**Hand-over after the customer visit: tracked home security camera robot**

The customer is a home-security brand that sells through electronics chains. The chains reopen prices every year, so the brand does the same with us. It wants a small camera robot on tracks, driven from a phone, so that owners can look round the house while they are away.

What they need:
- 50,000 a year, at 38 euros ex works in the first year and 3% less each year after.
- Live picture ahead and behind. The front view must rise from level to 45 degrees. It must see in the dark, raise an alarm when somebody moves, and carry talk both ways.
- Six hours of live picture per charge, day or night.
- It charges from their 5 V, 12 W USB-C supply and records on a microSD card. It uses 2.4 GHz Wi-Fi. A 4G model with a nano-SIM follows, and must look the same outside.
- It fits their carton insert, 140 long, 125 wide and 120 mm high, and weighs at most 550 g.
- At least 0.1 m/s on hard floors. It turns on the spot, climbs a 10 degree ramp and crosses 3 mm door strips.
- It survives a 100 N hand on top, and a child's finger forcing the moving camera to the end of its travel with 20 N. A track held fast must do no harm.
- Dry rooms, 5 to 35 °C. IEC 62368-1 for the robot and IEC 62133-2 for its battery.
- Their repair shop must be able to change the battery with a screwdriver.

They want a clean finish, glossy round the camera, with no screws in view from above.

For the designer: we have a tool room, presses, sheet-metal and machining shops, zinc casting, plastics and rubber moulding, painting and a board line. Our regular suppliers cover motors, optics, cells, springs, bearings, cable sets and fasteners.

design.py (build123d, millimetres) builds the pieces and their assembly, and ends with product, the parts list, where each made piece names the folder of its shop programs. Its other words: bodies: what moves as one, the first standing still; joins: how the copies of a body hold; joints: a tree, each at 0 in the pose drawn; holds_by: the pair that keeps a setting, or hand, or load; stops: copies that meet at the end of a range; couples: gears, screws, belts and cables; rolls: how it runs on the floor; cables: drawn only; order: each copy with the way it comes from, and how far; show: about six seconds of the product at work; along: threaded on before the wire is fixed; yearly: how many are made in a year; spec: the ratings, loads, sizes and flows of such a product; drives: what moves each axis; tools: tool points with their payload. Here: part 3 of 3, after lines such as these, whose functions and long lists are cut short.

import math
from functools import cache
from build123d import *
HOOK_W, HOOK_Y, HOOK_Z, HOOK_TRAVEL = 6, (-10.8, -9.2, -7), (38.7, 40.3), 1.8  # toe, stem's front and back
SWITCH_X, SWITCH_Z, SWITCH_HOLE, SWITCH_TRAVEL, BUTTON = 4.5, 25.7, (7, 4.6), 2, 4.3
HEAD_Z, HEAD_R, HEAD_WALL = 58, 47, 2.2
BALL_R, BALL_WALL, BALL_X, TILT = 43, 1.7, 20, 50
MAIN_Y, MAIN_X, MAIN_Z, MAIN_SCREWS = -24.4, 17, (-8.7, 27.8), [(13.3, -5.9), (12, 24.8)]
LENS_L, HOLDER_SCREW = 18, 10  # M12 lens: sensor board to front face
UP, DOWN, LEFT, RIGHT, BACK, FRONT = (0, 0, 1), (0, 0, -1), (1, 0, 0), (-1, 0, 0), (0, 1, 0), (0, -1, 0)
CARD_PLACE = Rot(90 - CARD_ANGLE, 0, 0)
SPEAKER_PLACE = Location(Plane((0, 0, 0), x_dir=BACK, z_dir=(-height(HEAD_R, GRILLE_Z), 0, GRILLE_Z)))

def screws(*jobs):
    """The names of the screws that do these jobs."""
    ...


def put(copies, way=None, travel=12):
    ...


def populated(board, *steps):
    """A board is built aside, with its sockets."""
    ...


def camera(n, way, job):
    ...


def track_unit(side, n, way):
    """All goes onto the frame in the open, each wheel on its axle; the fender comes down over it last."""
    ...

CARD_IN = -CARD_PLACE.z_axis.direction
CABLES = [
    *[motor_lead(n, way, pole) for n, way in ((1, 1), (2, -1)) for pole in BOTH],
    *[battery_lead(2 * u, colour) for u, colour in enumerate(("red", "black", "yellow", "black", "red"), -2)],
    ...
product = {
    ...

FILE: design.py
    "couples": [{"follows": f"{side} {wheel.lower()}", "drive": f"{side} drive", "between": [f"{wheel}-{n}", f"Drive wheel-{n}"], "belt": f"Track-{n}"}
                for side, n in (("left", 1), ("right", 2)) for wheel in ("Idler", "Road wheel")],
    # The tracks bear on the floor, not the wheels; run against each other, they also turn the robot on the spot
    "rolls": {"along": [0, -1, 0], "wheels": [["left drive", "Drive wheel-1"], ["right drive", "Drive wheel-2"]]},
    "drives": [
        {"joint": "left drive", "by": ["Gearmotor-1", "Gearmotor shaft-1"], "rated": 0.035, "peak": 0.09, "speed": 550},
        {"joint": "right drive", "by": ["Gearmotor-2", "Gearmotor shaft-2"], "rated": 0.035, "peak": 0.09, "speed": 550},
        {"joint": "tilt", "by": ["Stepper shaft-1", "Stepper-1"], "rated": 0.03, "peak": 0.034, "speed": 22},
    ],
    "tools": [{"on": "Lens-1", "at": [0, MAIN_Y - LENS_L, HEAD_Z], "payload_kg": 0}],
    # Rails
    #   VBUS  5 V 2.4 A from the USB-C socket: 0.8 A to the charger, and the rest through a diode to the step-up converter, so that the camera runs from the lead while the cells charge and then rest
    #   VBAT  3.6 V from the pack (two plus, two minus and a thermistor lead), through a resettable fuse of 4 A; 3.5 A at the peak. The slide switch opens the load switches of motors and converter; charging goes on
    #   +5V   1.5 A from the step-up converter, through a resettable fuse of 1.5 A and two contacts of the body harness; 1.35 A at the peak. A resettable fuse of 0.75 A guards the rear harness
    #   0.9 V 0.6 A, 3.3 V 0.5 A, 1.8 V 0.2 A and 2.8 V 0.05 A from the main board's regulators, in that order; the lamp board and the rear camera board have regulators of their own
    # Loads
    #   Left and right gearmotor, 0.6 A stalled: a DRV8837 and a shunt each on the power board. Inputs and sense lines run in the 11-way body harness; a motor whose shunt reads over 0.1 V (0.35 A) for 2 s is stopped
    #   Tilt stepper, 0.2 A while it moves: ULN2003 on the main board, 5-way lead inside the ball; it homes against a stop rib, and has no brake or encoder
    #   Front lamps, 0.19 A, PIR, light sensor and microphone: lamp board, plugged onto the main board by a 10-way stacking connector
    #   microSD card and reset button: card board, 10-way flat cable to the main board
    #   Rear image sensor, filter, lamps and amplifier, 0.5 A at the peak: 10-way rear harness, with a control bus of its own, and a shielded video cable; then short leads from the rear camera board
    #   Front filter: two leads to the main board. Antenna: coaxial lead to the radio, inside the ball
    # Streaming, the main board gives off 1.4 W, half of it through the processor's heat sink, into air that rises through the ball's vents. The pack lasts 10 hours by day, and 6.8 at night, when the controller dims the infrared lamps to 1.3 W together
    # The bowl's fork and the plugs hold the harnesses, which twist over their loop in the ball. The body harness is 30 longer than drawn, to plug it in under the lifted head
    "cables": CABLES,
    "order": [
        track_unit("left", 1, 1),
        track_unit("right", 2, -1),
        populated("power", put("USB socket-1", DOWN), put(["Switch-1", "Switch knob-1"], DOWN), put("Slider-1", BACK)),
        populated("lamp", put(["Microphone-1", "Microphone boot-1"], FRONT)),
        populated("main", put("Processor-1", BACK), *camera(1, FRONT, "front holder")),
        populated("card", put("Card socket-1", -CARD_PLACE.y_axis.direction)),
        populated("rear", *camera(2, BACK, "rear holder")),
        populated("rear lamp"),
        {"group": "card holder", "steps": [put("Card plate-1"), put("@card board", CARD_IN)]},
        {"group": "ball back", "steps": [put("Ball rear shell-1"), put(["Stepper-1", "Stepper shaft-1"], RIGHT, 22), put(["Stepper screw-1", "Stepper screw-2"], RIGHT)]},
        # Antenna, flat cable, stepper and harnesses are plugged into the main board's open back, with the card holder and the ball's back lying beside it; the heat sink is stuck on once the flat cable is locked
        {"group": "ball", "steps": [
            put("Ball front shell-1"), put("Antenna-1", BACK, 40), put(["Lamp window-1", "Lamp window-2", "PIR dome-1"], BACK, 40), put("@lamp board", BACK, 40), put(screws("lamp"), BACK, 40),
            put("@main board", BACK, 45), put(screws("main"), BACK, 30), put("Heat sink-1", BACK, 30), put("@card holder", BACK, 35), put("@ball back", BACK, 45), put(screws("ball"), BACK, 55)]},
        {"group": "rear camera", "steps": [
            put("Rear bracket-1"), put(["Rear window-1", "Rear window-2"], FRONT, 22), put("@rear lamp board", FRONT, 20), put(screws("rear lamp"), FRONT, 22), put("@rear board", FRONT, 30), put(screws("rear"), FRONT)]},
        {"group": "dome", "steps": [put("Dome-1"), put("Speaker-1", -SPEAKER_PLACE.z_axis.direction, 15)]},
        {"group": "head", "steps": [
            put("Bowl-1"), {"put": ["@rear camera"], "path": [[0, -6, 0], [0, 0, 30]]}, put(screws("bracket"), UP, 30), {"put": ["@ball"], "path": [[0, 0, 60]]},
            put(["Bearing cap-1", "Key cap-1"], UP, 20), put(screws("caps"), UP, 20), put("@dome", UP, 65), put(screws("dome"), DOWN, 35)]},
        put("Hull-1"),
        {"put": ["@power board"], "path": [[0, -4.5, 0], [0, 0, -35]]},
        put(screws("power"), DOWN, 30),
        put("@left unit", LEFT, 36),
        put(screws("left deck"), UP),
        put("Battery-1", RIGHT, 70),
        put("@right unit", RIGHT, 36),
        put(screws("right deck"), UP),
        {"put": ["@head"], "path": [[0, HOOK_TRAVEL, 0], [0, 0, 25]]},
        put(screws("head"), DOWN, 40),
        put("Bottom cover-1", DOWN),
        put(screws("cover"), DOWN),
    ],
    "show": [
        {"move": {"power": SWITCH_TRAVEL}, "seconds": 0.4},
        {"move": {"roll": 150}, "seconds": 1.4},
        {"move": {"tilt": TILT}, "seconds": 2.3, "steady": True},
        {"light": True, "seconds": 0.5},
        {"move": {"tilt": 15, "roll": 0}, "seconds": 1.6, "steady": True},
    ],
    "spec": {
        "size": [112, 121.6, 105], "grams": 466, "volts": 5, "watts": 12, "run_hours": 6,
        # A hand on the dome, a finger that forces the ball against its stop, and a stalled drive
        "loads": [{"on": "Dome-1", "newtons": 100, "way": [0, 0, -1], "at": [0, 0, HEAD_Z + HEAD_R]}, {"joint": "tilt", "newton_metres": 0.85}, {"joint": "left drive", "newton_metres": 0.09}],
    },
}
